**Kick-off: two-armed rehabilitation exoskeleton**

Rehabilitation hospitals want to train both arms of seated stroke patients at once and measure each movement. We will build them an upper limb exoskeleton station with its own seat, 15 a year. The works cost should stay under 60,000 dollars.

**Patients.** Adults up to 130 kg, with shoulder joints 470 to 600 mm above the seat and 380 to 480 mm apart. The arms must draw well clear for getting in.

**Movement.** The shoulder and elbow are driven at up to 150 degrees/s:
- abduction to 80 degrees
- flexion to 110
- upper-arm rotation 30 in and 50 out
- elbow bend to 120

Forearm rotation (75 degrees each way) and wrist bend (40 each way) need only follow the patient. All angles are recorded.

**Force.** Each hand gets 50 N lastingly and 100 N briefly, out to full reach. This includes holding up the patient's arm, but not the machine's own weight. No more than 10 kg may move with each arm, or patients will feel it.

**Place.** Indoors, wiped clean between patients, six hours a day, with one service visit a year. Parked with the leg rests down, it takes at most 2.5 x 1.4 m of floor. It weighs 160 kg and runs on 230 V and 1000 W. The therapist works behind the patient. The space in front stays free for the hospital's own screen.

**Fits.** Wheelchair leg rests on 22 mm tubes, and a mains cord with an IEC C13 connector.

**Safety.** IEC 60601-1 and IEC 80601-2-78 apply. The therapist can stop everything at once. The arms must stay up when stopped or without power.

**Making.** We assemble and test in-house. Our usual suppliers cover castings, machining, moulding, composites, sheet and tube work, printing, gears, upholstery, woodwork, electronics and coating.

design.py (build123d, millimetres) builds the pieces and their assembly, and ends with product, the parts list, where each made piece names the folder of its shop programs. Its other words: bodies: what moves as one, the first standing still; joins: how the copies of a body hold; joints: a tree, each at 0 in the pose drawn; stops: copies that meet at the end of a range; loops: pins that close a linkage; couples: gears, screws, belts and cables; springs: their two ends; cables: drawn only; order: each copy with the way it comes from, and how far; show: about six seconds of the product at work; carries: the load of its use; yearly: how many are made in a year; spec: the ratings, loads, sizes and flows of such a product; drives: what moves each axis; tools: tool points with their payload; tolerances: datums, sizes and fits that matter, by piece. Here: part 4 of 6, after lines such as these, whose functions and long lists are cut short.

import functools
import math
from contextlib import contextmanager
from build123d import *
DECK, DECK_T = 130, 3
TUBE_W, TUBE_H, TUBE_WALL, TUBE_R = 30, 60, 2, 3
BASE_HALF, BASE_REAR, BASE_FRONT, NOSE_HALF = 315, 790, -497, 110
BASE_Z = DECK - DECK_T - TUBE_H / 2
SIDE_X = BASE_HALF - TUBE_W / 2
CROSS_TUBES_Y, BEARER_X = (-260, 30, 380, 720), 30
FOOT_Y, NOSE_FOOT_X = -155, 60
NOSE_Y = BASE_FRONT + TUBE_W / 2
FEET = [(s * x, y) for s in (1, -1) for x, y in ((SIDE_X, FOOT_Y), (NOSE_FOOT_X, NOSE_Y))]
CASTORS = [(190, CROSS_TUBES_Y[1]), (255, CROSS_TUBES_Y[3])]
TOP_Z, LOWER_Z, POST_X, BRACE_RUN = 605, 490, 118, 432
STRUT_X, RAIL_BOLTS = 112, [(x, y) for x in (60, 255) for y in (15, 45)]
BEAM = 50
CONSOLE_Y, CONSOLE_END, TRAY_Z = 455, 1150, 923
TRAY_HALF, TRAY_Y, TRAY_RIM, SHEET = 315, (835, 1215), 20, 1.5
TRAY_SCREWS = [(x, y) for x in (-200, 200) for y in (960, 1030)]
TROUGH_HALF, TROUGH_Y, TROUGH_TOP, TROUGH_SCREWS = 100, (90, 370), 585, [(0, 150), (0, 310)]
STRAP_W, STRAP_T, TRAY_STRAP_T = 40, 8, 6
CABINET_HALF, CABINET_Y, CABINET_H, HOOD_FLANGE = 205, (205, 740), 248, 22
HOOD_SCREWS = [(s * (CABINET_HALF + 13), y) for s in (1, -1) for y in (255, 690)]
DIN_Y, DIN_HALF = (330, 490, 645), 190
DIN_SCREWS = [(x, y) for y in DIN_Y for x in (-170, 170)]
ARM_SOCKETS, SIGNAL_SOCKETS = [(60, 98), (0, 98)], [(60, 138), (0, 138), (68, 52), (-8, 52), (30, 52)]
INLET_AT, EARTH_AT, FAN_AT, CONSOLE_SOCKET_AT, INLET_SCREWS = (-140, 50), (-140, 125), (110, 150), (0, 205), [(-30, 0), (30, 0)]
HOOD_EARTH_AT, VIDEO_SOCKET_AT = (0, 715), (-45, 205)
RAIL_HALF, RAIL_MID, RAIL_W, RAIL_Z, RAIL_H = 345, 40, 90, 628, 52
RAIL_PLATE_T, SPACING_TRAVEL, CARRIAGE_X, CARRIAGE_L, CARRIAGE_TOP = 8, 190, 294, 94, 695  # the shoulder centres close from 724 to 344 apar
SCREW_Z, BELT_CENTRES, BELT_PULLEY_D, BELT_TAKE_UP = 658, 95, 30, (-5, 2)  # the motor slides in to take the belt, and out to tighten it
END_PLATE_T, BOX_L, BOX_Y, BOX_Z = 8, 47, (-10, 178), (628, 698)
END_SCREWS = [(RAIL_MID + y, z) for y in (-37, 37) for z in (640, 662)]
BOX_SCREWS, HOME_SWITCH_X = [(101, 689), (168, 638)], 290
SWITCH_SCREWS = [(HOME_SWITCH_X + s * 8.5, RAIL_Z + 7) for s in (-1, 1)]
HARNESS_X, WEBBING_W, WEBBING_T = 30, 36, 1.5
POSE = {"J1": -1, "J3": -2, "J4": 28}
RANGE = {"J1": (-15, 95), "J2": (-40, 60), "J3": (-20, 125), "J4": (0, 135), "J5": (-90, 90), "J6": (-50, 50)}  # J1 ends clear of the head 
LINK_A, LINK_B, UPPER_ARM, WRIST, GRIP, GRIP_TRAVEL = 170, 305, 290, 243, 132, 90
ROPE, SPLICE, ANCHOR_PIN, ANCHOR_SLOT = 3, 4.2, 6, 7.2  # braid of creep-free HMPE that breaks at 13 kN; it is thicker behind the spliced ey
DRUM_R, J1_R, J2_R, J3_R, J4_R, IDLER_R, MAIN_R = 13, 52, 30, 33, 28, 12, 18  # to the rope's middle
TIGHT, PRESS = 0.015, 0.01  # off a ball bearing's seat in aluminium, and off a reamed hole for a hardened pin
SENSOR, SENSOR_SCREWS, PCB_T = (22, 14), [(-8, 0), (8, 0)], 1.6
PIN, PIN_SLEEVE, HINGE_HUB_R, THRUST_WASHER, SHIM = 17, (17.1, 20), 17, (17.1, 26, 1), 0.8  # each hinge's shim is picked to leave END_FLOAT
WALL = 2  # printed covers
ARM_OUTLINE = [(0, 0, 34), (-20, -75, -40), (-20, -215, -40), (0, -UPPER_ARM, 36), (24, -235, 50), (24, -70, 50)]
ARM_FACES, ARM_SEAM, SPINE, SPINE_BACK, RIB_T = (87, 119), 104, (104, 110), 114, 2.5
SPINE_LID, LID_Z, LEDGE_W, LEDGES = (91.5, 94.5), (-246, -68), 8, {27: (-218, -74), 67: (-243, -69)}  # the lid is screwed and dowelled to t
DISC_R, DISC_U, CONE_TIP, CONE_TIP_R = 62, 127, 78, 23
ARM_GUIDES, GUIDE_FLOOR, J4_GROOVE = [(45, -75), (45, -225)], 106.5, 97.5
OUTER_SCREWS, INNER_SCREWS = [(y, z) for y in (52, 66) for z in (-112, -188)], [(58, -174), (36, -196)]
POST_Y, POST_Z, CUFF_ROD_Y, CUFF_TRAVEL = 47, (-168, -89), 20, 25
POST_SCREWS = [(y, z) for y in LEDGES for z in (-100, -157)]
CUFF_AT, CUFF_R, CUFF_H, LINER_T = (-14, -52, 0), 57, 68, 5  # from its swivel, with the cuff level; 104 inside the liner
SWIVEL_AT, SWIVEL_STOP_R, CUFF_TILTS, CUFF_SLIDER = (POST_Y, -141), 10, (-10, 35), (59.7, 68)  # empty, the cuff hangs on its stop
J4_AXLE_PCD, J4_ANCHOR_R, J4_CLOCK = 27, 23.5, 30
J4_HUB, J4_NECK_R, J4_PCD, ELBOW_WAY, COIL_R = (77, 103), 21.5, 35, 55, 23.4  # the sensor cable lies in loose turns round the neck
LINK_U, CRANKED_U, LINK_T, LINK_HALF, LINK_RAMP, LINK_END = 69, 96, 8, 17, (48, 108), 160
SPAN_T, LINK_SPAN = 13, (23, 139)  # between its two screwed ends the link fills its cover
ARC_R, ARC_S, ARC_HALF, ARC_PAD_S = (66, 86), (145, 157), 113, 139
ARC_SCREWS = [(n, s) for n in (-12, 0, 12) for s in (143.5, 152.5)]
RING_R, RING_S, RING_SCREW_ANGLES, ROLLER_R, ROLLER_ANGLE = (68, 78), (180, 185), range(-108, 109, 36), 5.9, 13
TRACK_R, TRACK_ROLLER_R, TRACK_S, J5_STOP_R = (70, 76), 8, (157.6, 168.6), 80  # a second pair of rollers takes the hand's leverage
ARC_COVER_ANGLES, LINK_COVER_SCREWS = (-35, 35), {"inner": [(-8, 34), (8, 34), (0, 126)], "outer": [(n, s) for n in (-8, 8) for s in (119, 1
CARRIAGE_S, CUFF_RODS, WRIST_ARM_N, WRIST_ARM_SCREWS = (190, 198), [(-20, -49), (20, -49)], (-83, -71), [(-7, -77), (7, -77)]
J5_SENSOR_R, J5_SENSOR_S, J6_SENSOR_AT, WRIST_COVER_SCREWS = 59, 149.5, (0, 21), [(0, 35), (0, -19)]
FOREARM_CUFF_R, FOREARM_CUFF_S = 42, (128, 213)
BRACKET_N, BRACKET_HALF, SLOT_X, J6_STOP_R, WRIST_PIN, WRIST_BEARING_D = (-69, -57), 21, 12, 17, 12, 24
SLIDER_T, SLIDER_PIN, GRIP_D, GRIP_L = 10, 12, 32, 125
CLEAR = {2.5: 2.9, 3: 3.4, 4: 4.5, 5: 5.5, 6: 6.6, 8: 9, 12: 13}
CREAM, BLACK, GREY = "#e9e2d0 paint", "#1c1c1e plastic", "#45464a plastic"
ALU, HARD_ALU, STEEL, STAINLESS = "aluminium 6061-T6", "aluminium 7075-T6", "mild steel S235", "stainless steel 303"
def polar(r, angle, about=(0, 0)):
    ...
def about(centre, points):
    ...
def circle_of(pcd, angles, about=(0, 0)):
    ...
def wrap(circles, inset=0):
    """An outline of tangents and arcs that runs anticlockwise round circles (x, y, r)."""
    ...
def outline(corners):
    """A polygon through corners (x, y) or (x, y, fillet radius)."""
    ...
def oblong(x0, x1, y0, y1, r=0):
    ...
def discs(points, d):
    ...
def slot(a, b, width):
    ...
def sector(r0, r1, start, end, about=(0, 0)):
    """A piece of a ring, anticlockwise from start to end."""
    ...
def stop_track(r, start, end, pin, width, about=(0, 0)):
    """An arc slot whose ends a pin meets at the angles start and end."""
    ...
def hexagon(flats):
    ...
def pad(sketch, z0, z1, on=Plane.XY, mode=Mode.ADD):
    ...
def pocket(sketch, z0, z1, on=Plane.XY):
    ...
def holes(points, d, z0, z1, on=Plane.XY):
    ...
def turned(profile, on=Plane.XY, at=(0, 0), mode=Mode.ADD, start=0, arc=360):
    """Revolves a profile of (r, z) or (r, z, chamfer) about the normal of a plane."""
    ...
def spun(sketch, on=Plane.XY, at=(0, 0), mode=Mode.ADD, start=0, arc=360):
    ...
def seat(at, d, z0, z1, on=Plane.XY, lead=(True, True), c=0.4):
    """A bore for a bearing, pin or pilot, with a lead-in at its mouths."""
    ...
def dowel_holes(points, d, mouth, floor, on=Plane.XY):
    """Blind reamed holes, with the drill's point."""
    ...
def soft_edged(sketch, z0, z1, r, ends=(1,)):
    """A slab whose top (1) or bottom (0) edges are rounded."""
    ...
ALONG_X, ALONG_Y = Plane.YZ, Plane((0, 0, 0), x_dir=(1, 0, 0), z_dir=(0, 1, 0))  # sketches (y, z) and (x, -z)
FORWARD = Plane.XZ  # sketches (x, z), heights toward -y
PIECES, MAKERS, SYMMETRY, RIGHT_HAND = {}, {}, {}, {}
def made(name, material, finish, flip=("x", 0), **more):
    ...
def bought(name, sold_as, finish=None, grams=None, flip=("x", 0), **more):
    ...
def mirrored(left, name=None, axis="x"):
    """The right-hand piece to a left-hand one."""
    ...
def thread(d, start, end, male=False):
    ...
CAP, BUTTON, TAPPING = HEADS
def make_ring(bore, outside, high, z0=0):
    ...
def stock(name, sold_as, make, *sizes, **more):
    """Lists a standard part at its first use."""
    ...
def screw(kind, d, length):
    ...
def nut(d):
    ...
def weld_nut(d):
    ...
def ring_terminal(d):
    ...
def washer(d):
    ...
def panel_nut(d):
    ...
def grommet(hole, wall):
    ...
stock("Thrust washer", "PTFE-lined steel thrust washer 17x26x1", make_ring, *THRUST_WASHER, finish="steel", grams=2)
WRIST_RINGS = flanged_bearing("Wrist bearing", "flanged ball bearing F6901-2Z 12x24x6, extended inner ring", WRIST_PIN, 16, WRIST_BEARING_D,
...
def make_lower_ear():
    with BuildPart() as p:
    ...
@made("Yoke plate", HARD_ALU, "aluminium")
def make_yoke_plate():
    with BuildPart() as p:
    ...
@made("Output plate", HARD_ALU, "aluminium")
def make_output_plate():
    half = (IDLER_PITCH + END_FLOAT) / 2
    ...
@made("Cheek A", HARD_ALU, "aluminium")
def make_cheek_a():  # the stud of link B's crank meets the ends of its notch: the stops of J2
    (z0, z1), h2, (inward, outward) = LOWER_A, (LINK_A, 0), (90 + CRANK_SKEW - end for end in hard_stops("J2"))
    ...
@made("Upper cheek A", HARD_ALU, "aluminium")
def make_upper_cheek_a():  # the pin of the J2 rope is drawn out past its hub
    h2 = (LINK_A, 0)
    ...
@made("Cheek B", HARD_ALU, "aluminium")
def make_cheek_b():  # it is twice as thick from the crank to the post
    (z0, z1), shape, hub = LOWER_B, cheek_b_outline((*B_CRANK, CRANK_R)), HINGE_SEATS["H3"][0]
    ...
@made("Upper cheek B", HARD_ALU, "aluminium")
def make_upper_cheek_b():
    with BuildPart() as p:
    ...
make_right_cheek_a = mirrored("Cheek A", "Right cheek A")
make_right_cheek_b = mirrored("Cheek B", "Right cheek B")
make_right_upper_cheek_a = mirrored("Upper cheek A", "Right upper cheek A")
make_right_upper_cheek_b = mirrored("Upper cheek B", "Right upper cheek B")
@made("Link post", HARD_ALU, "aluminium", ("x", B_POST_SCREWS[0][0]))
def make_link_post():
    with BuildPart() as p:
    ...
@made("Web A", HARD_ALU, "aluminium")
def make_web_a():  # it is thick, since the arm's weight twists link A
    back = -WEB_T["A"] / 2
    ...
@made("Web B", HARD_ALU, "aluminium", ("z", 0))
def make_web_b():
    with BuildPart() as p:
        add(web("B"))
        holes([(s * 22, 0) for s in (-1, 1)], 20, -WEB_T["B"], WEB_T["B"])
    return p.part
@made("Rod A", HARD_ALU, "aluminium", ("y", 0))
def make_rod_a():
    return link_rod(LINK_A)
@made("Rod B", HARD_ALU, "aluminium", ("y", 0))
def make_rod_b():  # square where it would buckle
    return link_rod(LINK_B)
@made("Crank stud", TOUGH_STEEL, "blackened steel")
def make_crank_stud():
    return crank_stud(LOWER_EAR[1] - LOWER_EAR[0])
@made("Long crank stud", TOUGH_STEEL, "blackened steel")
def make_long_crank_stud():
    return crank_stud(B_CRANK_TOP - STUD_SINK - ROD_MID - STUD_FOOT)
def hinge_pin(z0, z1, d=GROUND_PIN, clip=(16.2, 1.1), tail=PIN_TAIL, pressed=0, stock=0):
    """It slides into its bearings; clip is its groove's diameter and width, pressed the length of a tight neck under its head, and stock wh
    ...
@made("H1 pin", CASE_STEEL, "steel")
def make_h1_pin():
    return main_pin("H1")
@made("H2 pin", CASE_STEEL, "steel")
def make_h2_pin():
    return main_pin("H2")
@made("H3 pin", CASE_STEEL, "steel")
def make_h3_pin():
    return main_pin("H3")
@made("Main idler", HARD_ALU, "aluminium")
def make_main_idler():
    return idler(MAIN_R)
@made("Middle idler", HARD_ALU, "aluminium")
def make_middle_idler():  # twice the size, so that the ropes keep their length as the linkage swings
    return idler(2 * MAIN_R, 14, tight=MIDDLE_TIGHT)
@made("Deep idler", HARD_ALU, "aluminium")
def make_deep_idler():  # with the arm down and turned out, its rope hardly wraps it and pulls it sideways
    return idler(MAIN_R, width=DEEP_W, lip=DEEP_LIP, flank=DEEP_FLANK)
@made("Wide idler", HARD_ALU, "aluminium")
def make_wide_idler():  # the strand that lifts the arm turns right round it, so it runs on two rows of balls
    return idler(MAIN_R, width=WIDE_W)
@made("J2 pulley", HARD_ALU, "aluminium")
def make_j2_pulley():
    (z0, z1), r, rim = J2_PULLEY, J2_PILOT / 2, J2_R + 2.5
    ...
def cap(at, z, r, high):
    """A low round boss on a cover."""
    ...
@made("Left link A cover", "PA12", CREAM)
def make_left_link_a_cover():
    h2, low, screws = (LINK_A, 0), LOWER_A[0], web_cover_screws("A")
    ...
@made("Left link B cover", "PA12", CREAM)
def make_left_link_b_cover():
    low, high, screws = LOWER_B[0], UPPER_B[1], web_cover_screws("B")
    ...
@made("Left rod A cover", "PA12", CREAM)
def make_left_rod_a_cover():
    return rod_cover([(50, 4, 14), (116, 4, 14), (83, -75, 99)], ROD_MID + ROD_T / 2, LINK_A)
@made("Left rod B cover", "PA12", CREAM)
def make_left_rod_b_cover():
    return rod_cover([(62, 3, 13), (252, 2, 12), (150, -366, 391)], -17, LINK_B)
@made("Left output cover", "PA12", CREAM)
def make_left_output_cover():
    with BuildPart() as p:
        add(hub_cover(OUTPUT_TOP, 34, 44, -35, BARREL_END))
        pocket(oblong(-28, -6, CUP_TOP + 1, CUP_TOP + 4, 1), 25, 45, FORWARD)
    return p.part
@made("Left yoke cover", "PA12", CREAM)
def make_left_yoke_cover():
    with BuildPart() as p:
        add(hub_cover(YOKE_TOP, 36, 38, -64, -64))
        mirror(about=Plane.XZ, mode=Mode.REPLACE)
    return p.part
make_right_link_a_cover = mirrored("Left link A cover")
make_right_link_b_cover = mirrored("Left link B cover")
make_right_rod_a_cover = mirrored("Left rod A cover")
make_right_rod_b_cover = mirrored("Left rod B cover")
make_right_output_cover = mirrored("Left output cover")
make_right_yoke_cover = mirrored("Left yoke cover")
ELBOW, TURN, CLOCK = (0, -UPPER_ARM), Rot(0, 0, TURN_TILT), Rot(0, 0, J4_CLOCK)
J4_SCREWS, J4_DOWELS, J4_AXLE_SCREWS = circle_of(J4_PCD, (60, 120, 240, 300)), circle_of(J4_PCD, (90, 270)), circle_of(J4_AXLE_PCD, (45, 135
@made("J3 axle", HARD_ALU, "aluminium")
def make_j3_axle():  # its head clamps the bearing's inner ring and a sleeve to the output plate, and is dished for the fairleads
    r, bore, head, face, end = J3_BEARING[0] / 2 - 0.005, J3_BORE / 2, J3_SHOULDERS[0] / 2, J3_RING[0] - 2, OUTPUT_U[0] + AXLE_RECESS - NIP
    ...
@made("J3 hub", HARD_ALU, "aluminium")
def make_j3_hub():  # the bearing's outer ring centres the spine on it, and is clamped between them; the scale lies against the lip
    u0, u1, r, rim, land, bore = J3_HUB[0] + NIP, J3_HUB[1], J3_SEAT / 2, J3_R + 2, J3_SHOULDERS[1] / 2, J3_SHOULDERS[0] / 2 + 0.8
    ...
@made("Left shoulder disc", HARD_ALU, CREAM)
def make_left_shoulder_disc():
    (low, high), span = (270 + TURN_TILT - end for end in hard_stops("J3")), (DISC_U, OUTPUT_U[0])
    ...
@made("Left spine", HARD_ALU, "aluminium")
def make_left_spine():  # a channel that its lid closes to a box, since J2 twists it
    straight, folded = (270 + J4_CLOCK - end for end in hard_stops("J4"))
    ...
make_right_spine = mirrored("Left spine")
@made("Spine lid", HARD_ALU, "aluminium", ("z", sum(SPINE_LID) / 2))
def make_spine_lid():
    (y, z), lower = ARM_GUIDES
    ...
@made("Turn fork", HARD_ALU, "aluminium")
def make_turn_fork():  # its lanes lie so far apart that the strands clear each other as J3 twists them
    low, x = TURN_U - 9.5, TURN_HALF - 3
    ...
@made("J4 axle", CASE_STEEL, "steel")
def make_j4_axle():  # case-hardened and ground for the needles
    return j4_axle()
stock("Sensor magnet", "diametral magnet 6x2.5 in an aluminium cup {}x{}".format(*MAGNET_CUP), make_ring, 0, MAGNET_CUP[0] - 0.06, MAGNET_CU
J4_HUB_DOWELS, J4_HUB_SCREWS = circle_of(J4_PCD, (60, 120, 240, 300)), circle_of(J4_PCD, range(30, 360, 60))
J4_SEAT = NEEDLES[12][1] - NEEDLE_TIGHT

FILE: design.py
def j4_hub(bore):
    (u0, u1), r, rim, flange, relief = J4_HUB, bore / 2, J4_R + 2.5, 92, J4_ANCHOR_R - ANCHOR_PIN / 2 - 0.2
    lead = 0.3 + J4_SEAT / 2 - r
    with BuildPart() as p:
        turned([(r, u0, lead), (J4_NECK_R, u0, 0.3), (J4_NECK_R, flange - 3), (relief, flange - 3), (relief, flange), (rim, flange), *groove(rim, J4_R, J4_GROOVE), (rim, u1), (r, u1, lead)])
        rope_anchor(J4_ANCHOR_R, 90, J4_GROOVE, flange, u1)
        holes(J4_HUB_SCREWS, 4, u0, u0 + 12)
        dowel_holes(J4_HUB_DOWELS, 4, u0, u0 + 9)
    return p.part


@made("J4 hub", HARD_ALU, "aluminium")
def make_j4_hub():  # it has the holes for both sides
    return j4_hub(J4_SEAT)


def cover_bosses(points, d, face, base, head=None):
    """Bosses from a cover's face to the metal that it is screwed to, with the heads sunk to 3 from the metal."""
    pad(discs(points, 9), *sorted((face + math.copysign(1, base - face), base)))
    holes(points, CLEAR[d], *sorted((face, base)))
    if head:
        holes(points, head, *sorted((face - math.copysign(2, base - face), base - math.copysign(3, base - face))))


TEARDROP = [(0, 0, 21), (27, -52, 16)]


ACROSS_BED, POST_SLEEVE = 45, (4.2, 8)  # the long shell lies across the powder bed

def inner_arm_shell():
    face, rim = ARM_FACES[0], DISC_U - 1
    with BuildPart() as p:
        add(soft_edged(wrap(ARM_OUTLINE), face, ARM_SEAM, 7, (0,)))
        pad(wrap(ARM_OUTLINE) & discs([(0, 0)], 2 * DISC_R + 0.4), ARM_SEAM, ARM_FACES[1] - 3)
        spun(outline([(0, CONE_TIP), (CONE_TIP_R, CONE_TIP, 5), (DISC_R, rim - 3, 4), (DISC_R, rim), (0, rim)]))
        add(soft_edged(wrap(TEARDROP), CONE_TIP + 0.5, face + 10, 5, (0,)))
        spun(outline([(0, CONE_TIP - 5), (12, CONE_TIP - 5, 3), (16, CONE_TIP + 1), (0, CONE_TIP + 1)]))
        add(soft_edged(wrap(ARM_OUTLINE, WALL), face + WALL, rim, 4, (0,)), mode=Mode.SUBTRACT)
        turned([(0, CONE_TIP + WALL), (CONE_TIP_R - 1, CONE_TIP + WALL), (DISC_R - WALL, rim - 2.3), (DISC_R - WALL, rim), (0, rim)], mode=Mode.SUBTRACT)
        add(soft_edged(wrap(TEARDROP, WALL), CONE_TIP + 0.5 + WALL, face + 10, 3, (0,)), mode=Mode.SUBTRACT)
        holes([ELBOW], ELBOW_WAY, face, ARM_SEAM)
        holes([(12, -24), (22, -42)], 4, CONE_TIP - 1, CONE_TIP + 1.3)  # two sunk screw heads
        cover_bosses(INNER_SCREWS, 3, face, SPINE_LID[0], 6.5)
        holes(POST_SCREWS, POST_SLEEVE[1] + 0.5, face, SPINE_LID[0])  # the cuff's post stands on the spine, clear of the cover
    return p.part


@made("Left inner arm cover", "PA12", CREAM)
def make_left_inner_arm_cover():
    with BuildPart() as p:
        add(inner_arm_shell(), rotation=(0, 0, ACROSS_BED))
    return p.part


@made("Left outer arm cover", "PA12", CREAM)
def make_left_outer_arm_cover():
    face = ARM_FACES[1]
    with BuildPart() as p:
        add(soft_edged(wrap(ARM_OUTLINE), ARM_SEAM, face, 7))
        add(soft_edged(wrap(ARM_OUTLINE, WALL), ARM_SEAM, face - WALL, 4), mode=Mode.SUBTRACT)
        holes([(0, 0)], 2 * DISC_R + 1, ARM_SEAM, face)
        cap(ELBOW, face, 19, 4)
        cover_bosses(OUTER_SCREWS, 3, face, SPINE_BACK, 6.5)
    return p.part


POST_BACK, POST_FOOT, POST_HALF, SHELF_T, CUFF_ROD_U = ARM_FACES[0] - 5, ARM_FACES[0] - 0.3, 24.5, 3.5, sum(CUFF_SLIDER) / 2
CUFF_RODS_AT, RAIL_SCREWS = [(POST_Y + s * CUFF_ROD_Y, -CUFF_ROD_U) for s in (-1, 1)], [(POST_Y, sum(POST_Z) / 2 + s * 20) for s in (-1, 1)]
BLOCK_SCREWS, BLOCK_SINK, RAIL_SINK = about(SWIVEL_AT, [(y, z) for y in (-14, 14) for z in (-7.5, 7.5)]), 3.3, 2.3
CUFF_GUIDE = "wide miniature ball guide MGW12C on a 70 rail that is tapped from below, static 5.6 kN and 70 Nm of roll"  # J3's rated torque rolls it with 29 Nm


@bought("Cuff rail", CUFF_GUIDE, "steel", 104, ("x", POST_Y), threads=[thread(4, (*c, POST_BACK), (*c, POST_BACK - 8.5)) for c in RAIL_SCREWS])
def make_cuff_rail():
    mid = sum(POST_Z) / 2
    with BuildPart() as p:
        pad(oblong(POST_Y - 12, POST_Y + 12, mid - 35, mid + 35), POST_BACK - 8.5, POST_BACK)
        for s in (-1, 1):
            pocket(oblong(POST_Y + s * 11, POST_Y + s * 12, *POST_Z), POST_BACK - 7, POST_BACK - 4.5)  # the races
        holes(RAIL_SCREWS, 4, POST_BACK - 8.5, POST_BACK)
    return p.part


@bought("Cuff block", CUFF_GUIDE, "steel", 71, ("x", POST_Y), threads=[thread(3, (*c, CUFF_SLIDER[1]), (*c, CUFF_SLIDER[1] + 3.6)) for c in BLOCK_SCREWS])
def make_cuff_block():
    ends = SWIVEL_AT[1] - 23, SWIVEL_AT[1] + 23
    with BuildPart() as p:
        pad(oblong(POST_Y - 20, POST_Y + 20, *ends), CUFF_SLIDER[1], POST_BACK - 3.4)
        pocket(oblong(POST_Y - 12.04, POST_Y + 12.04, *ends), POST_BACK - 8.54, POST_BACK)
        for s in (-1, 1):
            pad(oblong(POST_Y + s * 11.04, POST_Y + s * 12.04, *ends), POST_BACK - 6.96, POST_BACK - 4.54)  # its balls
        holes(BLOCK_SCREWS, 3, CUFF_SLIDER[1], CUFF_SLIDER[1] + 3.6)
    return p.part


@made("Cuff post", HARD_ALU, "aluminium", ("x", POST_Y))
def make_cuff_post():
    (z0, z1), front = POST_Z, CUFF_SLIDER[0]
    with BuildPart() as p:
        pad(oblong(POST_Y - POST_HALF, POST_Y + POST_HALF, z0, z1, 1), front, POST_FOOT)
        pocket(oblong(0, 2 * POST_Y, z0 + SHELF_T, z1 - SHELF_T), front, POST_BACK)
        holes(POST_SCREWS, 4, POST_BACK, POST_FOOT)
        holes(RAIL_SCREWS, CLEAR[4], POST_BACK, POST_FOOT)
        holes(RAIL_SCREWS, 8, POST_FOOT - RAIL_SINK, POST_FOOT)
        holes(CUFF_RODS_AT, 5 - PRESS, z0, z1, ALONG_Y)
    return p.part


@made("Cuff slider", HARD_ALU, "aluminium", ("x", POST_Y))
def make_cuff_slider():  # the ball guide carries it; it passes the two rods with room to spare, and they keep fingers out of its way
    low, high = POST_Z[0] + SHELF_T, POST_Z[1] - SHELF_T - CUFF_TRAVEL
    with BuildPart() as p:
        pad(oblong(POST_Y - POST_HALF, POST_Y + POST_HALF, low, high, 1), *CUFF_SLIDER)
        holes([SWIVEL_AT], 6, *CUFF_SLIDER)
        holes(about(SWIVEL_AT, [(0, SWIVEL_STOP_R)]), 4, *CUFF_SLIDER)
        holes(BLOCK_SCREWS, CLEAR[3], *CUFF_SLIDER)
        holes(BLOCK_SCREWS, 6, CUFF_SLIDER[0], CUFF_SLIDER[0] + BLOCK_SINK)
        holes(CUFF_RODS_AT, CLEAR[5], low, high, ALONG_Y)
    return p.part


CUFF = Pos(*CUFF_AT) * Rot(0, 0, 105)  # its opening is toward -x
CUFF_GAP, FOREARM_CUFF_GAP, CUFF_T, CUFF_FACE, SWIVEL_L = 70, 55, 5, CUFF_SLIDER[0] - 0.1, 10  # the thin shell springs open round a thick arm


@made("Left arm cuff", "PA12", "#232325 plastic")
def make_left_arm_cuff():
    boss, floor, arc = CUFF_FACE - 14, CUFF_SLIDER[0] - SWIVEL_L + 1.1, {"start": 90 + CUFF_GAP, "arc": 360 - 2 * CUFF_GAP}
    with BuildPart() as p:
        spun(oblong(CUFF_R, CUFF_R + CUFF_T, -CUFF_H / 2, CUFF_H / 2, 2) + discs([(CUFF_R + 4.2, s * (CUFF_H / 2 - 4.2)) for s in (-1, 1)], 8), Plane(CUFF), **arc)  # with its rolled edges
        pad(discs([(0, 0)], 34), boss, CUFF_FACE, ALONG_X)
        pad(outline([(CUFF_FACE - 8, -10.5), (CUFF_FACE - 8, 10.5), (12, -5), (37, -33)]), -13, 13)
        holes([(0, 0)], 2 * CUFF_R, -CUFF_H, CUFF_H, Plane(CUFF))
        holes([(0, 0)], 8.25, floor, CUFF_FACE, ALONG_X)
        holes([(0, 0)], 14.6, boss, floor, ALONG_X)
        pocket(slot((0, 0), (30, 0), 14.6), boss - 19.5, boss, ALONG_X)  # the swivel's screw goes in here
        pocket(stop_track(SWIVEL_STOP_R, 90 - CUFF_TILTS[1], 90 - CUFF_TILTS[0], 4, 4.6), CUFF_FACE - 5, CUFF_FACE, ALONG_X)
    return p.part


make_right_shoulder_disc = mirrored("Left shoulder disc")
make_right_inner_arm_cover = mirrored("Left inner arm cover")
make_right_outer_arm_cover = mirrored("Left outer arm cover")
make_right_arm_cuff = mirrored("Left arm cuff")


def liner(r, gap, high):
    """Of closed-cell foam, which is wiped clean."""
    with BuildPart() as p:
        pad(sector(r - LINER_T, r, 90 + gap, 450 - gap), -high / 2, high / 2)
    return p.part


@made("Arm liner", "foam", "#2b2b2e plastic")
def make_arm_liner():
    return liner(CUFF_R, CUFF_GAP, CUFF_H - 8)


def make_cuff_strap(r, lap):
    a, b, t = 90 - FOREARM_CUFF_GAP, 90 + FOREARM_CUFF_GAP, WEBBING_T
    top = polar(r, a)[1] + 0.1
    with BuildPart() as p:
        pad(sector(r, r + t, a - lap, a + 1), -24, 24)
        pad(sector(r, r + t, b - 1, b + lap), -24, 24)
        pad(oblong(-polar(r, a)[0] - 0.7, polar(r, a)[0] + 0.7, top, top + t), -24, 24)
        pad(oblong(22, 32, top + t, top + t + 4, 1.5), -27, 27)  # buckle
    return p.part


FOREARM_CUFF_T = 4
stock("Arm strap", "coated webbing strap 48 with buckle, long", make_cuff_strap, CUFF_R + CUFF_T, 45, finish="black rubber", grams=18, material="fabric")
stock("Forearm strap", "coated webbing strap 48 with buckle, short", make_cuff_strap, FOREARM_CUFF_R + FOREARM_CUFF_T, 50, finish="black rubber", grams=14, material="fabric")


# ---------------------------------------------------------------- Forearm and wrist

LINK_MID, CRANKED_MID = LINK_U + LINK_T / 2, CRANKED_U + LINK_T / 2
LINK_BEND, LINK_COVER_END, LINK_SCREW_SEAT = 30, 182, SPAN_T / 2 + 2
round_arc = lambda r, a: polar(r, a - 90)  # angles on the arc count from its lowest point
ROLLERS = [round_arc(r, s * ROLLER_ANGLE) for r in (RING_R[0] - ROLLER_R - 0.02, RING_R[1] + ROLLER_R + 0.02) for s in (-1, 1)]
TRACK_ROLLERS = [(0, TRACK_ROLLER_R + 0.02 - TRACK_R[0]), (0, -TRACK_R[1] - TRACK_ROLLER_R - 0.02)]
STOP_LEAD = math.degrees(math.acos((TRACK_ROLLERS[1][1] ** 2 + J5_STOP_R ** 2 - (TRACK_ROLLER_R + 2) ** 2) / (-2 * TRACK_ROLLERS[1][1] * J5_STOP_R)))
J5_STOPS = [round_arc(J5_STOP_R, s * (RANGE["J5"][1] + STOP_LEAD)) for s in (-1, 1)]
RING_SCREWS, ARC_COVER_SCREWS = [round_arc(sum(RING_R) / 2, a) for a in RING_SCREW_ANGLES], [round_arc(80, a) for a in ARC_COVER_ANGLES]


def crank_path(start, end):
    return [(LINK_MID, 0, start), (LINK_MID, 0, LINK_RAMP[0]), (CRANKED_MID, 0, LINK_RAMP[1]), (CRANKED_MID, 0, end)]


def cranked(wide, thick, r, start, end):
    """A bar that follows the forearm link's crank."""
    with BuildPart() as p:
        with BuildLine() as path:
            FilletPolyline(*crank_path(start, end), radius=LINK_BEND)
        sweep(Pos(LINK_MID, 0, start) * oblong(-thick / 2, thick / 2, -wide / 2, wide / 2, r).face(), path=path.line)
        if r:
            fillet(p.faces().sort_by(Axis.Z)[-1].edges(), r - 1)
    return p.part


@made("Forearm link", HARD_ALU, "aluminium", ("y", 0))
def make_forearm_link():
    with BuildPart() as p:
        add(cranked(2 * LINK_HALF, SPAN_T, 0, -21.5, LINK_END))
        for mid, ends in ((LINK_MID, (-40, LINK_SPAN[0])), (CRANKED_MID, (LINK_SPAN[1], 200))):
            for s in (-1, 1):
                pocket(slot(*((mid + s * (LINK_T / 2 + 4.2), end) for end in ends), 8.4), -LINK_HALF, LINK_HALF, FORWARD)
        holes([(0, 0)], THRUST_WASHER[1] + 1, LINK_U + 2.5, LINK_U + LINK_T, ALONG_X)
        holes([(0, 0)], 8, LINK_U, LINK_U + LINK_T, ALONG_X)
        holes(J4_SCREWS + ARC_SCREWS, CLEAR[4], LINK_U, CRANKED_U + LINK_T, ALONG_X)
        holes(J4_DOWELS, 4, LINK_U, LINK_U + LINK_T, ALONG_X)
        holes(SENSOR_SCREWS, 2.5, LINK_U, LINK_U + LINK_T, ALONG_X)
        holes(LINK_COVER_SCREWS["inner"] + LINK_COVER_SCREWS["outer"], 3, LINK_MID - SPAN_T, CRANKED_MID + SPAN_T, ALONG_X)
    return p.part


def forearm_cover(side):
    """One half of the shell round the link: side -1 toward the patient, 1 away."""
    def skin(inset):
        with BuildPart() as s:
            add(cranked(44 - 2 * inset, 19 - 2 * inset, 7 - inset, 0, LINK_COVER_END - inset))
            spun(outline([(0, 62 + inset), (31 - inset, 62 + inset, 6 - inset), (31 - inset, 85 - inset, 6 - inset), (0, 85 - inset)]), ALONG_X)
        return s.part
    seam, far = [(u, s) for u, _, s in crank_path(-40, 200)], LINK_MID + side * 60
    with BuildPart() as p:
        add(skin(0))
        add(skin(WALL), mode=Mode.SUBTRACT)
        pad(outline([seam[0], (*seam[1], LINK_BEND), (*seam[2], LINK_BEND), seam[3], (far, 200), (far, -40)]), -40, 40, FORWARD, Mode.INTERSECT)
        if side > 0:
            holes([(0, 0)], ELBOW_WAY, LINK_MID, 90, ALONG_X)
            holes([(CRANKED_MID + 5, 0)], 5, LINK_COVER_END - 8, LINK_COVER_END)  # for the sensor cable
        else:
            pocket(oblong(-30, 30, ARC_PAD_S - 5.5, 200), 80, CRANKED_MID, ALONG_X)
        for at in LINK_COVER_SCREWS["outer" if side > 0 else "inner"]:
            mid = LINK_MID if at[1] < LINK_RAMP[0] else CRANKED_MID
            pad(discs([at], 9), *sorted((mid + side * SPAN_T / 2, mid + side * 8.5)), ALONG_X)
            holes([at], CLEAR[3], *sorted((mid, mid + side * 14)), ALONG_X)
            holes([at], 6.5, *sorted((mid + side * LINK_SCREW_SEAT, mid + side * 14)), ALONG_X)
    return p.part


@made("Inner forearm cover", "PA12", CREAM, ("y", 0))
def make_inner_forearm_cover():
    return forearm_cover(-1)


@made("Outer forearm cover", "PA12", CREAM, ("y", 0))
def make_outer_forearm_cover():
    return forearm_cover(1)


def arc_of(r0, r1, half=ARC_HALF):
    return sector(r0, r1, -90 - half, half - 90)


@made("Forearm arc", HARD_ALU, "aluminium")
def make_forearm_arc():
    with BuildPart() as p:
        pad(arc_of(*ARC_R), *ARC_S)
        for s in (-1, 1):
            pad(oblong(s * 72, s * CRANKED_U, -LINK_HALF, LINK_HALF), ARC_PAD_S, ARC_S[1])
        fillet([e for e in p.edges().filter_by(Axis.Z) if abs(abs(e.center().Y) - LINK_HALF) < 0.01 and abs(math.hypot(e.center().X, e.center().Y) - ARC_R[1]) < 0.01], 6.5)
        pad(arc_of(*TRACK_R), ARC_S[1], RING_S[0])
        holes(RING_SCREWS, 3, RING_S[0] - 8, RING_S[0])
        holes(J5_STOPS, 4 - PRESS, ARC_PAD_S, ARC_S[1])
        holes(ARC_COVER_SCREWS, 3, *ARC_S)
        for s in (-1, 1):
            holes(ARC_SCREWS, 4, *sorted((s * CRANKED_U, s * (CRANKED_U - 12))), ALONG_X)
    return p.part


@bought("Ring segment", "hardened V ring segment, 146 pitch circle, 226 degrees", "steel", 90)
def make_ring_segment():
    (r0, r1), (s0, s1), mid = RING_R, RING_S, sum(RING_S) / 2
    with BuildPart() as p:
        turned([(r0, mid), (r0 + 2.5, s0), (r1 - 2.5, s0), (r1, mid), (r1 - 2.5, s1), (r0 + 2.5, s1)], start=-90 - ARC_HALF, arc=2 * ARC_HALF)
        holes(RING_SCREWS, CLEAR[3], s0, s1)
    return p.part


@bought("V roller", "V guide roller size 0, 14.8 across, 650 N, with ball bearing and adjustable stud M4", "steel", 8, threads=[thread(4, (0, 0, CARRIAGE_S[1] - 2), (0, 0, CARRIAGE_S[1] + 4.5), True)])
def make_v_roller():
    mid, r, half = sum(RING_S) / 2, ROLLER_R, 3.2
    with BuildPart() as p:
        turned([(0, mid - half), (r + 1.5, mid - half), (r + 1.5, mid - 1.5), (r, mid), (r + 1.5, mid + 1.5), (r + 1.5, mid + half), (4.5, mid + half), (4.5, CARRIAGE_S[0]), (2, CARRIAGE_S[0]), (2, CARRIAGE_S[1] + 4.5, 0.4), (0, CARRIAGE_S[1] + 4.5)])
    return p.part


TRACK_POST_S, TRACK_STUD = TRACK_S[1] + 0.6, 12


@bought("Track roller", "screw-in needle cam follower CF6 16x11, stud M6, static 3.4 kN", "steel", 18, threads=[thread(6, (0, 0, TRACK_POST_S), (0, 0, TRACK_POST_S + TRACK_STUD), True)])
def make_track_roller():
    (s0, s1), r, end = TRACK_S, TRACK_ROLLER_R, TRACK_POST_S + TRACK_STUD
    with BuildPart() as p:
        turned([(0, s0), (r, s0, 0.3), (r, s1, 0.3), (5.5, s1), (5.5, TRACK_POST_S), (3, TRACK_POST_S), (3, end, 0.5), (0, end)])
        pocket(hexagon(3), s0, s0 + 3)
    return p.part


@bought("Scale strip", "self-adhesive magnetic strip 10 x 1, whose field turns once over its length", GREY, 8)
def make_scale_strip():
    with BuildPart() as p:
        pad(arc_of(ARC_R[0] - 1, ARC_R[0], 100), ARC_S[0], ARC_S[0] + 10)
    return p.part


@made("Left arc cover", "PA12", CREAM)
def make_left_arc_cover():
    top, block_top, end, inner, outer = ARC_S[0] - 6, ARC_PAD_S - 3, RING_S[1] + 1, ARC_R[0] - 4, 94.5
    with BuildPart() as p:
        pad(arc_of(inner, outer, 100), top, end)
        for s in (-1, 1):
            pad(oblong(s * 55, s * 99, -21, 38, 2), block_top, end)
        holes([(0, 0)], 2 * inner, block_top, end)
        pocket(arc_of(inner + WALL, outer - WALL, ARC_HALF + 0.5), top + WALL, end)
        for s in (-1, 1):
            pocket(oblong(s * 66, s * 97, -19, 36), block_top + WALL, end)
        pocket(arc_of(inner - 1, TRACK_R[0] + 1), top + WALL, end)  # the inner rollers and the sensor pass here
        pocket(oblong(CRANKED_MID - 10, 110, -22.5, 22.5), block_top, end)  # the link comes in here
        cover_bosses(ARC_COVER_SCREWS, 3, top, ARC_S[0], 6.5)
        holes([(s * 84, -z) for s in (-1, 1) for z in (150, 163)], 3.5, 37.2, 38, ALONG_Y)  # sunk screw heads
    return p.part


make_right_arc_cover = mirrored("Left arc cover")


@made("Wrist carriage", HARD_ALU, "aluminium")
def make_wrist_carriage():
    with BuildPart() as p:
        pad(wrap([(*CUFF_RODS[0], 5.5), (*ROLLERS[2], 6.5), (*TRACK_ROLLERS[1], 7), (*ROLLERS[3], 6.5), (*CUFF_RODS[1], 5.5), (0, 0, -47)]), *CARRIAGE_S)
        holes(ROLLERS, 4.1, *CARRIAGE_S)
        holes(WRIST_ARM_SCREWS, CLEAR[4], *CARRIAGE_S)
        holes(CUFF_RODS, 5, *CARRIAGE_S)
        pad(discs(TRACK_ROLLERS, 11.4), TRACK_POST_S, CARRIAGE_S[0])
        holes(TRACK_ROLLERS, 6, TRACK_POST_S, TRACK_POST_S + TRACK_STUD + 3)
    return p.part


CUFF_LUG, CUFF_BAR, J5_SENSOR_SCREWS = 140, (107, 111), about((0, J5_SENSOR_S), SENSOR_SCREWS)


@made("Forearm cuff", "PA12", "#232325 plastic")
def make_forearm_cuff():
    with BuildPart() as p:
        rolled_edges = discs([(FOREARM_CUFF_R + 3, s) for s in (FOREARM_CUFF_S[0] + 3, FOREARM_CUFF_S[1] - 3)], 5.6)
        spun(oblong(FOREARM_CUFF_R, FOREARM_CUFF_R + FOREARM_CUFF_T, *FOREARM_CUFF_S, 1.5) + rolled_edges, start=90 + FOREARM_CUFF_GAP, arc=360 - 2 * FOREARM_CUFF_GAP)
        for x, n in CUFF_RODS:
            pad(slot((x, n), (0.89 * x, 0.89 * n), 9.6), CUFF_LUG, CARRIAGE_S[0] - 5)
        holes(CUFF_RODS, CLEAR[5], CUFF_LUG, CARRIAGE_S[0])
        pad(discs(J5_SENSOR_SCREWS, 6), FOREARM_CUFF_R + 1, J5_SENSOR_R, FORWARD)
        holes(J5_SENSOR_SCREWS, 1.7, J5_SENSOR_R - 7, J5_SENSOR_R, FORWARD)
    return p.part


@made("Forearm liner", "foam", "#2b2b2e plastic")
def make_forearm_liner():
    return liner(FOREARM_CUFF_R, FOREARM_CUFF_GAP, FOREARM_CUFF_S[1] - FOREARM_CUFF_S[0] - 4)


@made("Cuff bar", "aluminium 5052-H32", "aluminium")
def make_cuff_bar():
    with BuildPart() as p:
        pad(slot(*CUFF_RODS, 13), *CUFF_BAR)
        holes(CUFF_RODS, CLEAR[5], *CUFF_BAR)
    return p.part


# About the wrist axis: x is u, the hand lies toward -y, heights are n
WRIST_REACH, J6_STOP = WRIST - CARRIAGE_S[1], (0, -J6_STOP_R)


@made("Wrist arm", HARD_ALU, "aluminium")
def make_wrist_arm():
    (n0, n1), swing = WRIST_ARM_N, RANGE["J6"][1]
    with BuildPart() as p:
        pad(wrap([(0, 0, 23), (22, 27, -10), (11, WRIST_REACH - 1, 1), (-11, WRIST_REACH - 1, 1), (-22, 27, -10)]), n0, n1)
        seat((0, 0), WRIST_BEARING_D - TIGHT, n0, n1)
        pocket(stop_track(J6_STOP_R, -90 - swing, swing - 90, 4, 4.4), n1 - 3.5, n1)
        holes(about(J6_SENSOR_AT, SENSOR_SCREWS), 2.5, n0, n1)
        holes(WRIST_COVER_SCREWS, 3, n0, n0 + 6.5)
        holes([(x, -n) for x, n in WRIST_ARM_SCREWS], 4, WRIST_REACH - 13, WRIST_REACH, ALONG_Y)
    return p.part


@made("Wrist pin", STAINLESS, "steel")
def make_wrist_pin():
    return hinge_pin(WRIST_ARM_N[0] - 2, BRACKET_N[1], WRIST_PIN - 0.02, (9, 1.15), 4.5, 11.5)


@made("Wrist cover", "PA12", CREAM)
def make_wrist_cover():
    face, base = WRIST_ARM_N[0] - 12, WRIST_ARM_N[0]
    with BuildPart() as p:
        add(soft_edged(oblong(-19, 19, -25, 44, 12), face, base, 3, (0,)))
        pocket(oblong(-17, 17, -23, 42, 10), face + WALL, base)
        cover_bosses(WRIST_COVER_SCREWS, 3, face, base, 6.5)
        holes([(J6_SENSOR_AT[1], base - 5)], 4, -19, 19, ALONG_X)  # for the sensor cables
    return p.part


GRIP_SCREWS = [(s * SLOT_X, 0) for s in (-1, 1)]


@made("Handle bracket", HARD_ALU, "aluminium")
def make_handle_bracket():
    far, near = -GRIP, GRIP_TRAVEL - GRIP
    with BuildPart() as p:
        pad(wrap([(0, 0, BRACKET_HALF), (3 - BRACKET_HALF, far - 21, 3), (BRACKET_HALF - 3, far - 21, 3)]), *BRACKET_N)
        seat((0, 0), WRIST_PIN, *BRACKET_N)
        holes([J6_STOP], 4 - PRESS, *BRACKET_N)
        for x, _ in GRIP_SCREWS:
            pocket(slot((x, far - 1), (x, near + 1), CLEAR[5]), *BRACKET_N)
        pocket(slot((0, far - SLIDER_PIN), (0, near - SLIDER_PIN), 5.06), *BRACKET_N)
        holes(circle_of(28, (90, 210, 330)), 5.5, *BRACKET_N)
    return p.part


@made("Grip slider", ALU, "aluminium")
def make_grip_slider():
    with BuildPart() as p:
        pad(oblong(-BRACKET_HALF + 2, BRACKET_HALF - 2, -19, 19, 3), 0, SLIDER_T)
        holes([(0, 0)], 8, 0, SLIDER_T)
        holes(GRIP_SCREWS, 5, 0, SLIDER_T)
        holes([(0, -SLIDER_PIN)], 5, 0, SLIDER_T)
    return p.part


@bought("Grip", "ribbed grip 32 x 125 with pressure sensor and stud M8", "#2aa3dc rubber", 110, threads=[thread(8, (0, 0, 0), (0, 0, 0.5 - SLIDER_T), True)])
def make_grip():
    r, ribs = GRIP_D / 2, (39, 60, 81, 102)
    with BuildPart() as p:
        with BuildSketch() as half:
            with BuildLine():
                Polyline((r - 1, ribs[0]), (r - 1, 0), (4, 0), (4, 0.5 - SLIDER_T), (0, 0.5 - SLIDER_T), (0, GRIP_L - 4), (2, GRIP_L - 4), (2, GRIP_L), (6, GRIP_L))
                for a, b in zip(ribs, ribs[1:]):
                    ThreePointArc((r - 1, a), (r + 0.8, (a + b) / 2), (r - 1, b))
                ThreePointArc((r - 1, ribs[-1]), (r - 0.5, GRIP_L - 10), (6, GRIP_L))
            make_face()
        spun(half.sketch)
    return p.part


# ---------------------------------------------------------------- Putting together
# Each call places copies, gives them to a body and adds their step to the order of assembly. Places and ways count in
# the frame of the moment, and are those of the left side: the right side is its mirror image.
# Screws in metal on the arms, motors and rail are set with medium thread locker; no join says so

PLACES, BODIES, JOINS, ORDER = {}, {"frame": []}, [], []
JOINTS, STOPS, LOOPS, COUPLES, SPRINGS, DRIVES, TOOLS, CABLES = [], [], [], [], [], [], [], []
BENCH = {"frame": Location(), "body": "frame", "side": "left", "steps": ORDER}
UP, UNDER, OUT, IN, REAR, FRONT = (0, 0, 1), (0, 0, -1), (1, 0, 0), (-1, 0, 0), (0, 1, 0), (0, -1, 0)
OVER, FACE_DOWN, SIDES, HERE = Rot(180, 0, 0), Rot(0, 180, 0), ("left", "right"), Location()


@contextmanager
def at_bench(**now):
    before = dict(BENCH)
    BENCH.update(now)
    yield
    BENCH.update(before)


def within(frame=None, body=None):
    return at_bench(frame=frame or BENCH["frame"], body=body or BENCH["body"])


def both_sides():
    for side in SIDES:
        with at_bench(side=side):
            yield side


def sided(name):
    return name if name in ("frame", "column middle", "seat") else f"{BENCH['side']} {name}"


def point(p):
    v = (BENCH["frame"] * Pos(*p)).position
    return [round(c, 4) for c in (v.X if BENCH["side"] == "left" else -v.X, v.Y, v.Z)]


def heading(way):
    return [round(a - b, 4) for a, b in zip(point(way), point((0, 0, 0)))]

def fit(name, place=HERE, body=None):
    """Places one copy, and gives its name."""
    place = BENCH["frame"] * place
    if BENCH["side"] == "right":
        name = RIGHT_HAND.get(name, name)
        (axis, mid), plane = SYMMETRY[name], Plane(place)
        axes = {"x": plane.x_dir, "y": plane.y_dir, "z": plane.z_dir}
        origin, axes[axis] = plane.origin + axes[axis] * 2 * mid, -axes[axis]
        place = Plane(*(Vector(-v.X, v.Y, v.Z) for v in (origin, axes["x"], axes["z"]))).location
    PLACES.setdefault(name, []).append(place)
    copy = f"{name}-{len(PLACES[name])}"
    BODIES.setdefault(sided(body or BENCH["body"]), []).append(copy)
    return copy


def step(names, way=UP, travel=40, **how):
    straight = {} if "path" in how or "in_place" in how else {"from": heading(way), "travel": travel}
    BENCH["steps"].append({"put": list(names), **straight, **how})


def join(kind, one, *others):
    JOINS.extend([one, other, kind] for other in others)


def put(name, places=HERE, way=UP, travel=40, body=None, **joins):
    """One copy, or a row of them, in one step; press=copy and the like join them to what is there."""
    names = [fit(name, place, body) for place in (places if isinstance(places, list) else [places])]
    step(names, way, travel)
    for kind, others in joins.items():
        for copy in names:
            join(kind, copy, *([others] if isinstance(others, str) else others))
    return names if isinstance(places, list) else names[0]


@contextmanager
def aside(name, way=UP, travel=40, **how):
    """What is built on the bench first, and then goes in as one."""
    steps, title = [], f"{name} {sum(map(len, PLACES.values()))}"
    with at_bench(steps=steps):
        yield
    BENCH["steps"].append({"group": title, "steps": steps})
    step(["@" + title], way, travel, **how)


def tie_strap(name, place, round_what, how="tie"):
    strap = fit(name, place)
    step([strap], in_place="tied")
    join(how, strap, round_what)  # a loop is sewn shut round its tube; a cuff's strap is glued on at both ends, and opens at its buckle
    return strap


def row(points, z=0, on=Plane.XY, turn=HERE):
    return [on.location * Pos(*c, z) * turn for c in points]


def fasten(kind, d, length, points, z, on=Plane.XY, under=False, more=1):
    """Screws with their heads on the height z of a plane, from above it or from under it."""
    return put(screw(kind, d, length), row(points, z, on, OVER if under else HERE), on.z_dir * (-1 if under else 1), length + more)


def nuts(name, points, z, on=Plane.XY, under=False, travel=20):
    return put(name, row(points, z, on, OVER if under else HERE), on.z_dir * (-1 if under else 1), travel)


def put_bearing(rings, place, way, housing, inner_body, travel=20):
    outer, inner = fit(rings[0], place), fit(rings[1], place, inner_body)
    step([outer, inner], way, travel)
    join("press", outer, housing)
    return inner


def joint(name, kind, on, moves, at, axis, **more):
    axis = [c * (-1 if kind == "hinge" and BENCH["side"] == "right" else 1) for c in heading(axis)]
    JOINTS.append({"name": name if moves in ("column middle", "seat") else sided(name), "type": kind, "on": sided(on), "moves": sided(moves), "at": point(at), "axis": axis, **more})
    return JOINTS[-1]["name"]


def travel_of(axis):
    return [end - POSE.get(axis, 0) for end in (hard_stops(axis) if axis in AXES else RANGE[axis])]


def stop_at_ends(axis, *between):
    STOPS.extend({"joint": sided(axis), "at": end, "between": list(between)} for end in travel_of(axis))


def copies(name):
    return [place * MAKERS[name]() for place in PLACES[name]]


# ---------------------------------------------------------------- Building the station

def lying(origin, along, up):
    return Plane(origin, x_dir=along, z_dir=up).location


def build_frame():
    deck = put("Deck", Pos(0, 0, DECK - DECK_T))
    put(weld_nut(5), row(HOOD_SCREWS + DIN_SCREWS, DECK - DECK_T, turn=OVER), UNDER, weld=deck)
    nose = put("Nose tube", Pos(-NOSE_END, NOSE_Y, BASE_Z), UNDER, 80, weld=deck)
    rear = put("Rear tube", Pos(SIDE_X, BASE_REAR - TUBE_W / 2, BASE_Z) * Rot(0, 0, 180), UNDER, 80, weld=deck)
    sides, uprights = [], []
    for _ in both_sides():
        corner = put("Corner tube", Pos(NOSE_END, NOSE_Y, BASE_Z) * Rot(0, 0, 45), UNDER, 80, weld=[deck, nose])
        sides.append(put("Side tube", Pos(SIDE_X, SIDE_START, BASE_Z) * Rot(0, 0, 90), UNDER, 80, weld=[deck, corner, rear]))
        put(weld_nut(12), Pos(SIDE_X, FOOT_Y, BASE_Z - TUBE_H / 2) * OVER, UNDER, weld=sides[-1])
        put(weld_nut(12), Pos(NOSE_FOOT_X, NOSE_Y, BASE_Z - TUBE_H / 2) * OVER, UNDER, weld=nose)
        uprights.append(put("Upright", lying((SIDE_X, TUBE_H / 2, DECK), UP, FRONT), weld=deck))
        put("Brace", lying((SIDE_X, TUBE_H, DECK + BRACE_RUN), (0, 1, -1), IN), OUT, weld=[deck, uprights[-1]])
    cross = put("Cross tube", [Pos(-INSIDE / 2, y, BASE_Z) for y in CROSS_TUBES_Y], UNDER, 80, weld=[deck, *sides])
    put("Bearer", row([(s * BEARER_X, NOSE_Y + TUBE_W / 2) for s in (1, -1)], BASE_Z, turn=Rot(0, 0, 90)), UNDER, 80, weld=[deck, nose, cross[0]])
    lower = put("Lower member", lying((-INSIDE / 2, TUBE_H / 2, LOWER_Z), OUT, FRONT), FRONT, 80, weld=uprights)
    posts = put("Short post", [lying((s * POST_X, TUBE_H / 2, LOWER_Z + TUBE_W / 2), UP, FRONT) for s in (1, -1)], weld=lower)
    root = put("Console root", lying((0, TUBE_H - BEAM / 2, LOWER_Z + TUBE_W / 2), UP, FRONT), weld=lower)
    top = put("Top member", lying((SIDE_X, TUBE_H / 2, TOP_Z), IN, FRONT), weld=[*uprights, *posts, root])
    put(crush_sleeve(6, TUBE_W), row([(s * x, y) for x, y in RAIL_BOLTS for s in (1, -1)], TOP_Z - TUBE_W / 2), weld=top)
    for member, z in ((lower, LOWER_Z), (top, TOP_Z)):
        put(crush_sleeve(8, TUBE_H), row([(s * STRUT_X, z) for s in (1, -1)], -TUBE_H, FORWARD), FRONT, 70, weld=member)
    beam = put("Console beam", lying((0, TUBE_H, CONSOLE_LOW), REAR, OUT), REAR, weld=[lower, root])
    put(crush_sleeve(8, BEAM), row(TROUGH_SCREWS, CONSOLE_LOW - BEAM / 2), UP, 60, weld=beam)
    post = put("Console post", lying((0, CONSOLE_Y, CONSOLE_LOW), UP, OUT), UP, 80, weld=beam)
    arm = put("Console arm", lying((0, CONSOLE_Y, CONSOLE_HIGH), REAR, IN), REAR, 80, weld=post)
    put("Tray strap", row([(0, y) for _, y in TRAY_SCREWS[:2]], TRAY_Z - TRAY_STRAP_T), weld=arm)
    for _, upright in zip(both_sides(), uprights):
        for at in FEET[:2]:
            with aside("foot", UNDER, DECK):
                put("Levelling foot", Pos(*at))
                put(nut(12), Pos(*at, CASTOR_H) * OVER, UP, DECK)
        for at, tube in zip(CASTORS, cross[1::2]):
            put(weld_nut(12), Pos(*at, BASE_Z - TUBE_H / 2) * OVER, UNDER, weld=tube)
            step([fit(name, Pos(*at) * Rot(0, 0, 90)) for name in ("Castor fork", "Castor wheel")], UNDER)
        put("Cable duct", Pos(SIDE_X, 0, DECK + 10), FRONT, glue=upright)
    put(grommet(DECK_GROMMET, DECK_T), row(DECK_CABLE_HOLES, DECK - DECK_T))


def put_socket(name, d, points, wall, on):
    """Panel sockets on the outside of a wall, with their nuts behind it."""
    put(name, row(points, 0, on), on.z_dir)
    nuts(panel_nut(d), points, -wall, on, True, 15)


CABINET_FRONT, CABINET_BACK = (Plane((0, y, DECK), x_dir=OUT, z_dir=way) for y, way in zip(CABINET_Y, (FRONT, REAR)))
FRAME_EARTH = DIN_SCREWS[-2]
from_behind = lambda points: [(x, -z) for x, z in points]


def build_cabinet():
    with aside("cabinet", REAR, 620):
        put("Cabinet chassis", Pos(0, 0, DECK))
        put_socket("Hybrid connector", 25, ARM_SOCKETS, SHEET, CABINET_FRONT)
        put_socket("Signal connector", 16, SIGNAL_SOCKETS, SHEET, CABINET_FRONT)
        put_socket("Hybrid connector", 25, from_behind([CONSOLE_SOCKET_AT]), SHEET, CABINET_BACK)
        put_socket("Video connector", 25, from_behind([VIDEO_SOCKET_AT]), SHEET, CABINET_BACK)
        step([fit(name, *row(from_behind([INLET_AT]), 0, CABINET_BACK)) for name in ("Mains inlet", "Cord plug with strain relief")], REAR)
        fasten(BUTTON, 3, 8, from_behind(about(INLET_AT, INLET_SCREWS)), 3, CABINET_BACK)
        nuts(nut(3), from_behind(about(INLET_AT, INLET_SCREWS)), -SHEET, CABINET_BACK, True)
        fasten(BUTTON, 4, 12, from_behind([EARTH_AT]), 0, CABINET_BACK)
        nuts(ring_terminal(4), from_behind([EARTH_AT]), -SHEET, CABINET_BACK, True)
        nuts(nut(4), from_behind([EARTH_AT]), -SHEET - 1, CABINET_BACK, True)
        put("Fan", row(from_behind([FAN_AT]), -SHEET, CABINET_BACK, OVER), FRONT)
        fasten(BUTTON, 4, 12, from_behind(circle_of(101, (45, 135, 225, 315), FAN_AT)), 0, CABINET_BACK)
    rails = put("DIN rail", row([(0, y) for y in DIN_Y], DECK + SHEET), UP, CABINET_H)
    fasten(BUTTON, 5, 10, [at for at in DIN_SCREWS if at != FRAME_EARTH], DECK + SHEET + 1)
    nuts(ring_terminal(5), [FRAME_EARTH], DECK + SHEET + 1)
    fasten(BUTTON, 5, 12, [FRAME_EARTH], DECK + SHEET + 2)
    for name, (_, _, _, rail, places) in DIN_UNITS.items():
        for x in places:
            unit = fit(name, Pos(x, DIN_Y[rail], DECK + SHEET))
            past_beam = [(0, 0, 160), (math.copysign(BEAM, x), 0, 0), (0, 0, CABINET_H)]
            step([unit], **({"path": past_beam} if rail < 2 else {"way": UP, "travel": CABINET_H}))
            join("snap", unit, rails[rail])
    with aside("hood", path=[(0, 0, 20), (0, 620, 0)]):
        put("Cabinet hood", Pos(0, 0, DECK))
        fasten(BUTTON, 4, 12, [HOOD_EARTH_AT], DECK + CABINET_H)
        nuts(ring_terminal(4), [HOOD_EARTH_AT], DECK + CABINET_H - SHEET, under=True)
        nuts(nut(4), [HOOD_EARTH_AT], DECK + CABINET_H - SHEET - 1, under=True)
    fasten(BUTTON, 5, 10, HOOD_SCREWS, DECK + SHEET)


STOP_BUTTON_AT, KEYBOARD_AT, MOUSE_AT = (133, 890), (75, 1130), (-240, 1095)


def build_console():
    floor = CONSOLE_LOW + BEAM / 2
    put("Cable trough", Pos(0, 0, floor))
    fasten(BUTTON, 8, 60, TROUGH_SCREWS, floor + SHEET)
    nuts(nut(8), TROUGH_SCREWS, floor - BEAM, under=True)
    tray = put("Tray", Pos(0, 0, TRAY_Z))
    fasten(BUTTON, 6, 8, TRAY_SCREWS, TRAY_TOP)
    put(grommet(TRAY_GROMMET, SHEET), Pos(*TRAY_CABLE_HOLE, TRAY_Z))
    put("Tray handle", Pos(0, TRAY_Y[1], TRAY_Z + 12), REAR)
    fasten(BUTTON, 5, 10, [(s * HANDLE_X, TRAY_Z + 12) for s in (-1, 1)], SHEET - TRAY_Y[1], FORWARD)
    step([fit("Stop box", Pos(0, 0, TRAY_TOP))] + [fit(name, Pos(*STOP_BUTTON_AT, TRAY_TOP + 45)) for name in ("Stop collar", "Stop button")])
    step([fit("Monitor stand"), fit("Monitor")])
    fasten(BUTTON, 5, 10, STAND_SCREWS + STOP_BOX_SCREWS, TRAY_Z, under=True)
    put("Keyboard", Pos(*KEYBOARD_AT, TRAY_TOP), rests=tray)
    put("Mouse", Pos(*MOUSE_AT, TRAY_TOP), rests=tray)


def put_belt_pulley(at, body):
    place = Pos(*at) * Rot(0, 0, 90)
    pulley = put("Belt pulley", place, body=body)
    put(stock("Set screw M4x6", "ISO4026 M4x6", make_ring, 0, 4, 6, -6), place * Pos(5 - SHAFT_FLAT + 6, 0, 17.5) * Rot(0, 90, 0), REAR, 10, body)
    return pulley


def build_rail():
    put("Rail plate", Pos(0, 0, RAIL_Z - RAIL_PLATE_T))
    end, under = ALONG_X.offset(RAIL_HALF), TOP_Z - TUBE_W / 2
    for _ in both_sides():
        unit, carriage, spindle = fit("Linear unit"), fit("Carriage", body="housing"), fit("Ball screw", Pos(0, RAIL_MID, SCREW_Z), "ball screw")
        step([unit, carriage, spindle])
        nuts(washer(6), RAIL_BOLTS, under, under=True)
        fasten(CAP, 6, 50, RAIL_BOLTS, under - 1.6, under=True)
        put("Home switch", Pos(HOME_SWITCH_X, 0, 0), FRONT)
        fasten(BUTTON, 3, 20, SWITCH_SCREWS, 19, FORWARD)
        put("End plate", end.location, OUT, 50)
        fasten(BUTTON, 5, 16, END_SCREWS, END_PLATE_T, end)
        motor, shaft = (fit(name, end.location * Pos(*SPACING_MOTOR_AT), body) for name, body in (("Spacing motor", "frame"), ("Spacing motor shaft", "spacing rotor")))
        step([motor, shaft], IN, 50)
        fasten(CAP, 3, 16, about(SPACING_MOTOR_AT, SPACING_MOTOR_SCREWS), END_PLATE_T, end)
        with within(ALONG_X.offset(PULLEY_X).location):
            driven, driver = put_belt_pulley((RAIL_MID, SCREW_Z), "ball screw"), put_belt_pulley(SPACING_MOTOR_AT, "spacing rotor")
            belt = fit("Spacing belt", Pos(RAIL_MID, SCREW_Z))
            step([belt], in_place="wound")
        put("Left belt box", end.offset(END_PLATE_T).location, OUT, 50)
        fasten(TAPPING, 4.2, 19, BOX_SCREWS, 0, end, True)
        slide = joint("spacing", "slide", "frame", "housing", (CARRIAGE_X, RAIL_MID, SCREW_Z), IN, range=[0, SPACING_TRAVEL], after={sided("J4"): 60})  # the handle is lifted over the seat first
        spin = joint("ball screw", "hinge", "frame", "ball screw", (0, RAIL_MID, SCREW_Z), OUT)
        rotor = joint("spacing rotor", "hinge", "frame", "spacing rotor", (0, *SPACING_MOTOR_AT), OUT)
        COUPLES.append({"follows": spin, "drive": slide, "ratio": 360 / SCREW_LEAD * heading(OUT)[0], "between": [spindle, carriage], "unit": True})
        COUPLES.append({"follows": rotor, "drive": spin, "between": [driver, driven], "belt": belt})
        DRIVES.append({"joint": slide, "by": [motor, shaft], "rated": 600, "peak": 1100, "speed": 15, "brake": True})


def build_cushion(name, inserts):
    board = put(f"{name} board")
    put("Wood insert", row(inserts), UNDER)
    foam = put(f"{name} foam", glue=board)
    put(f"{name} cover", travel=90, glue=[board, foam])
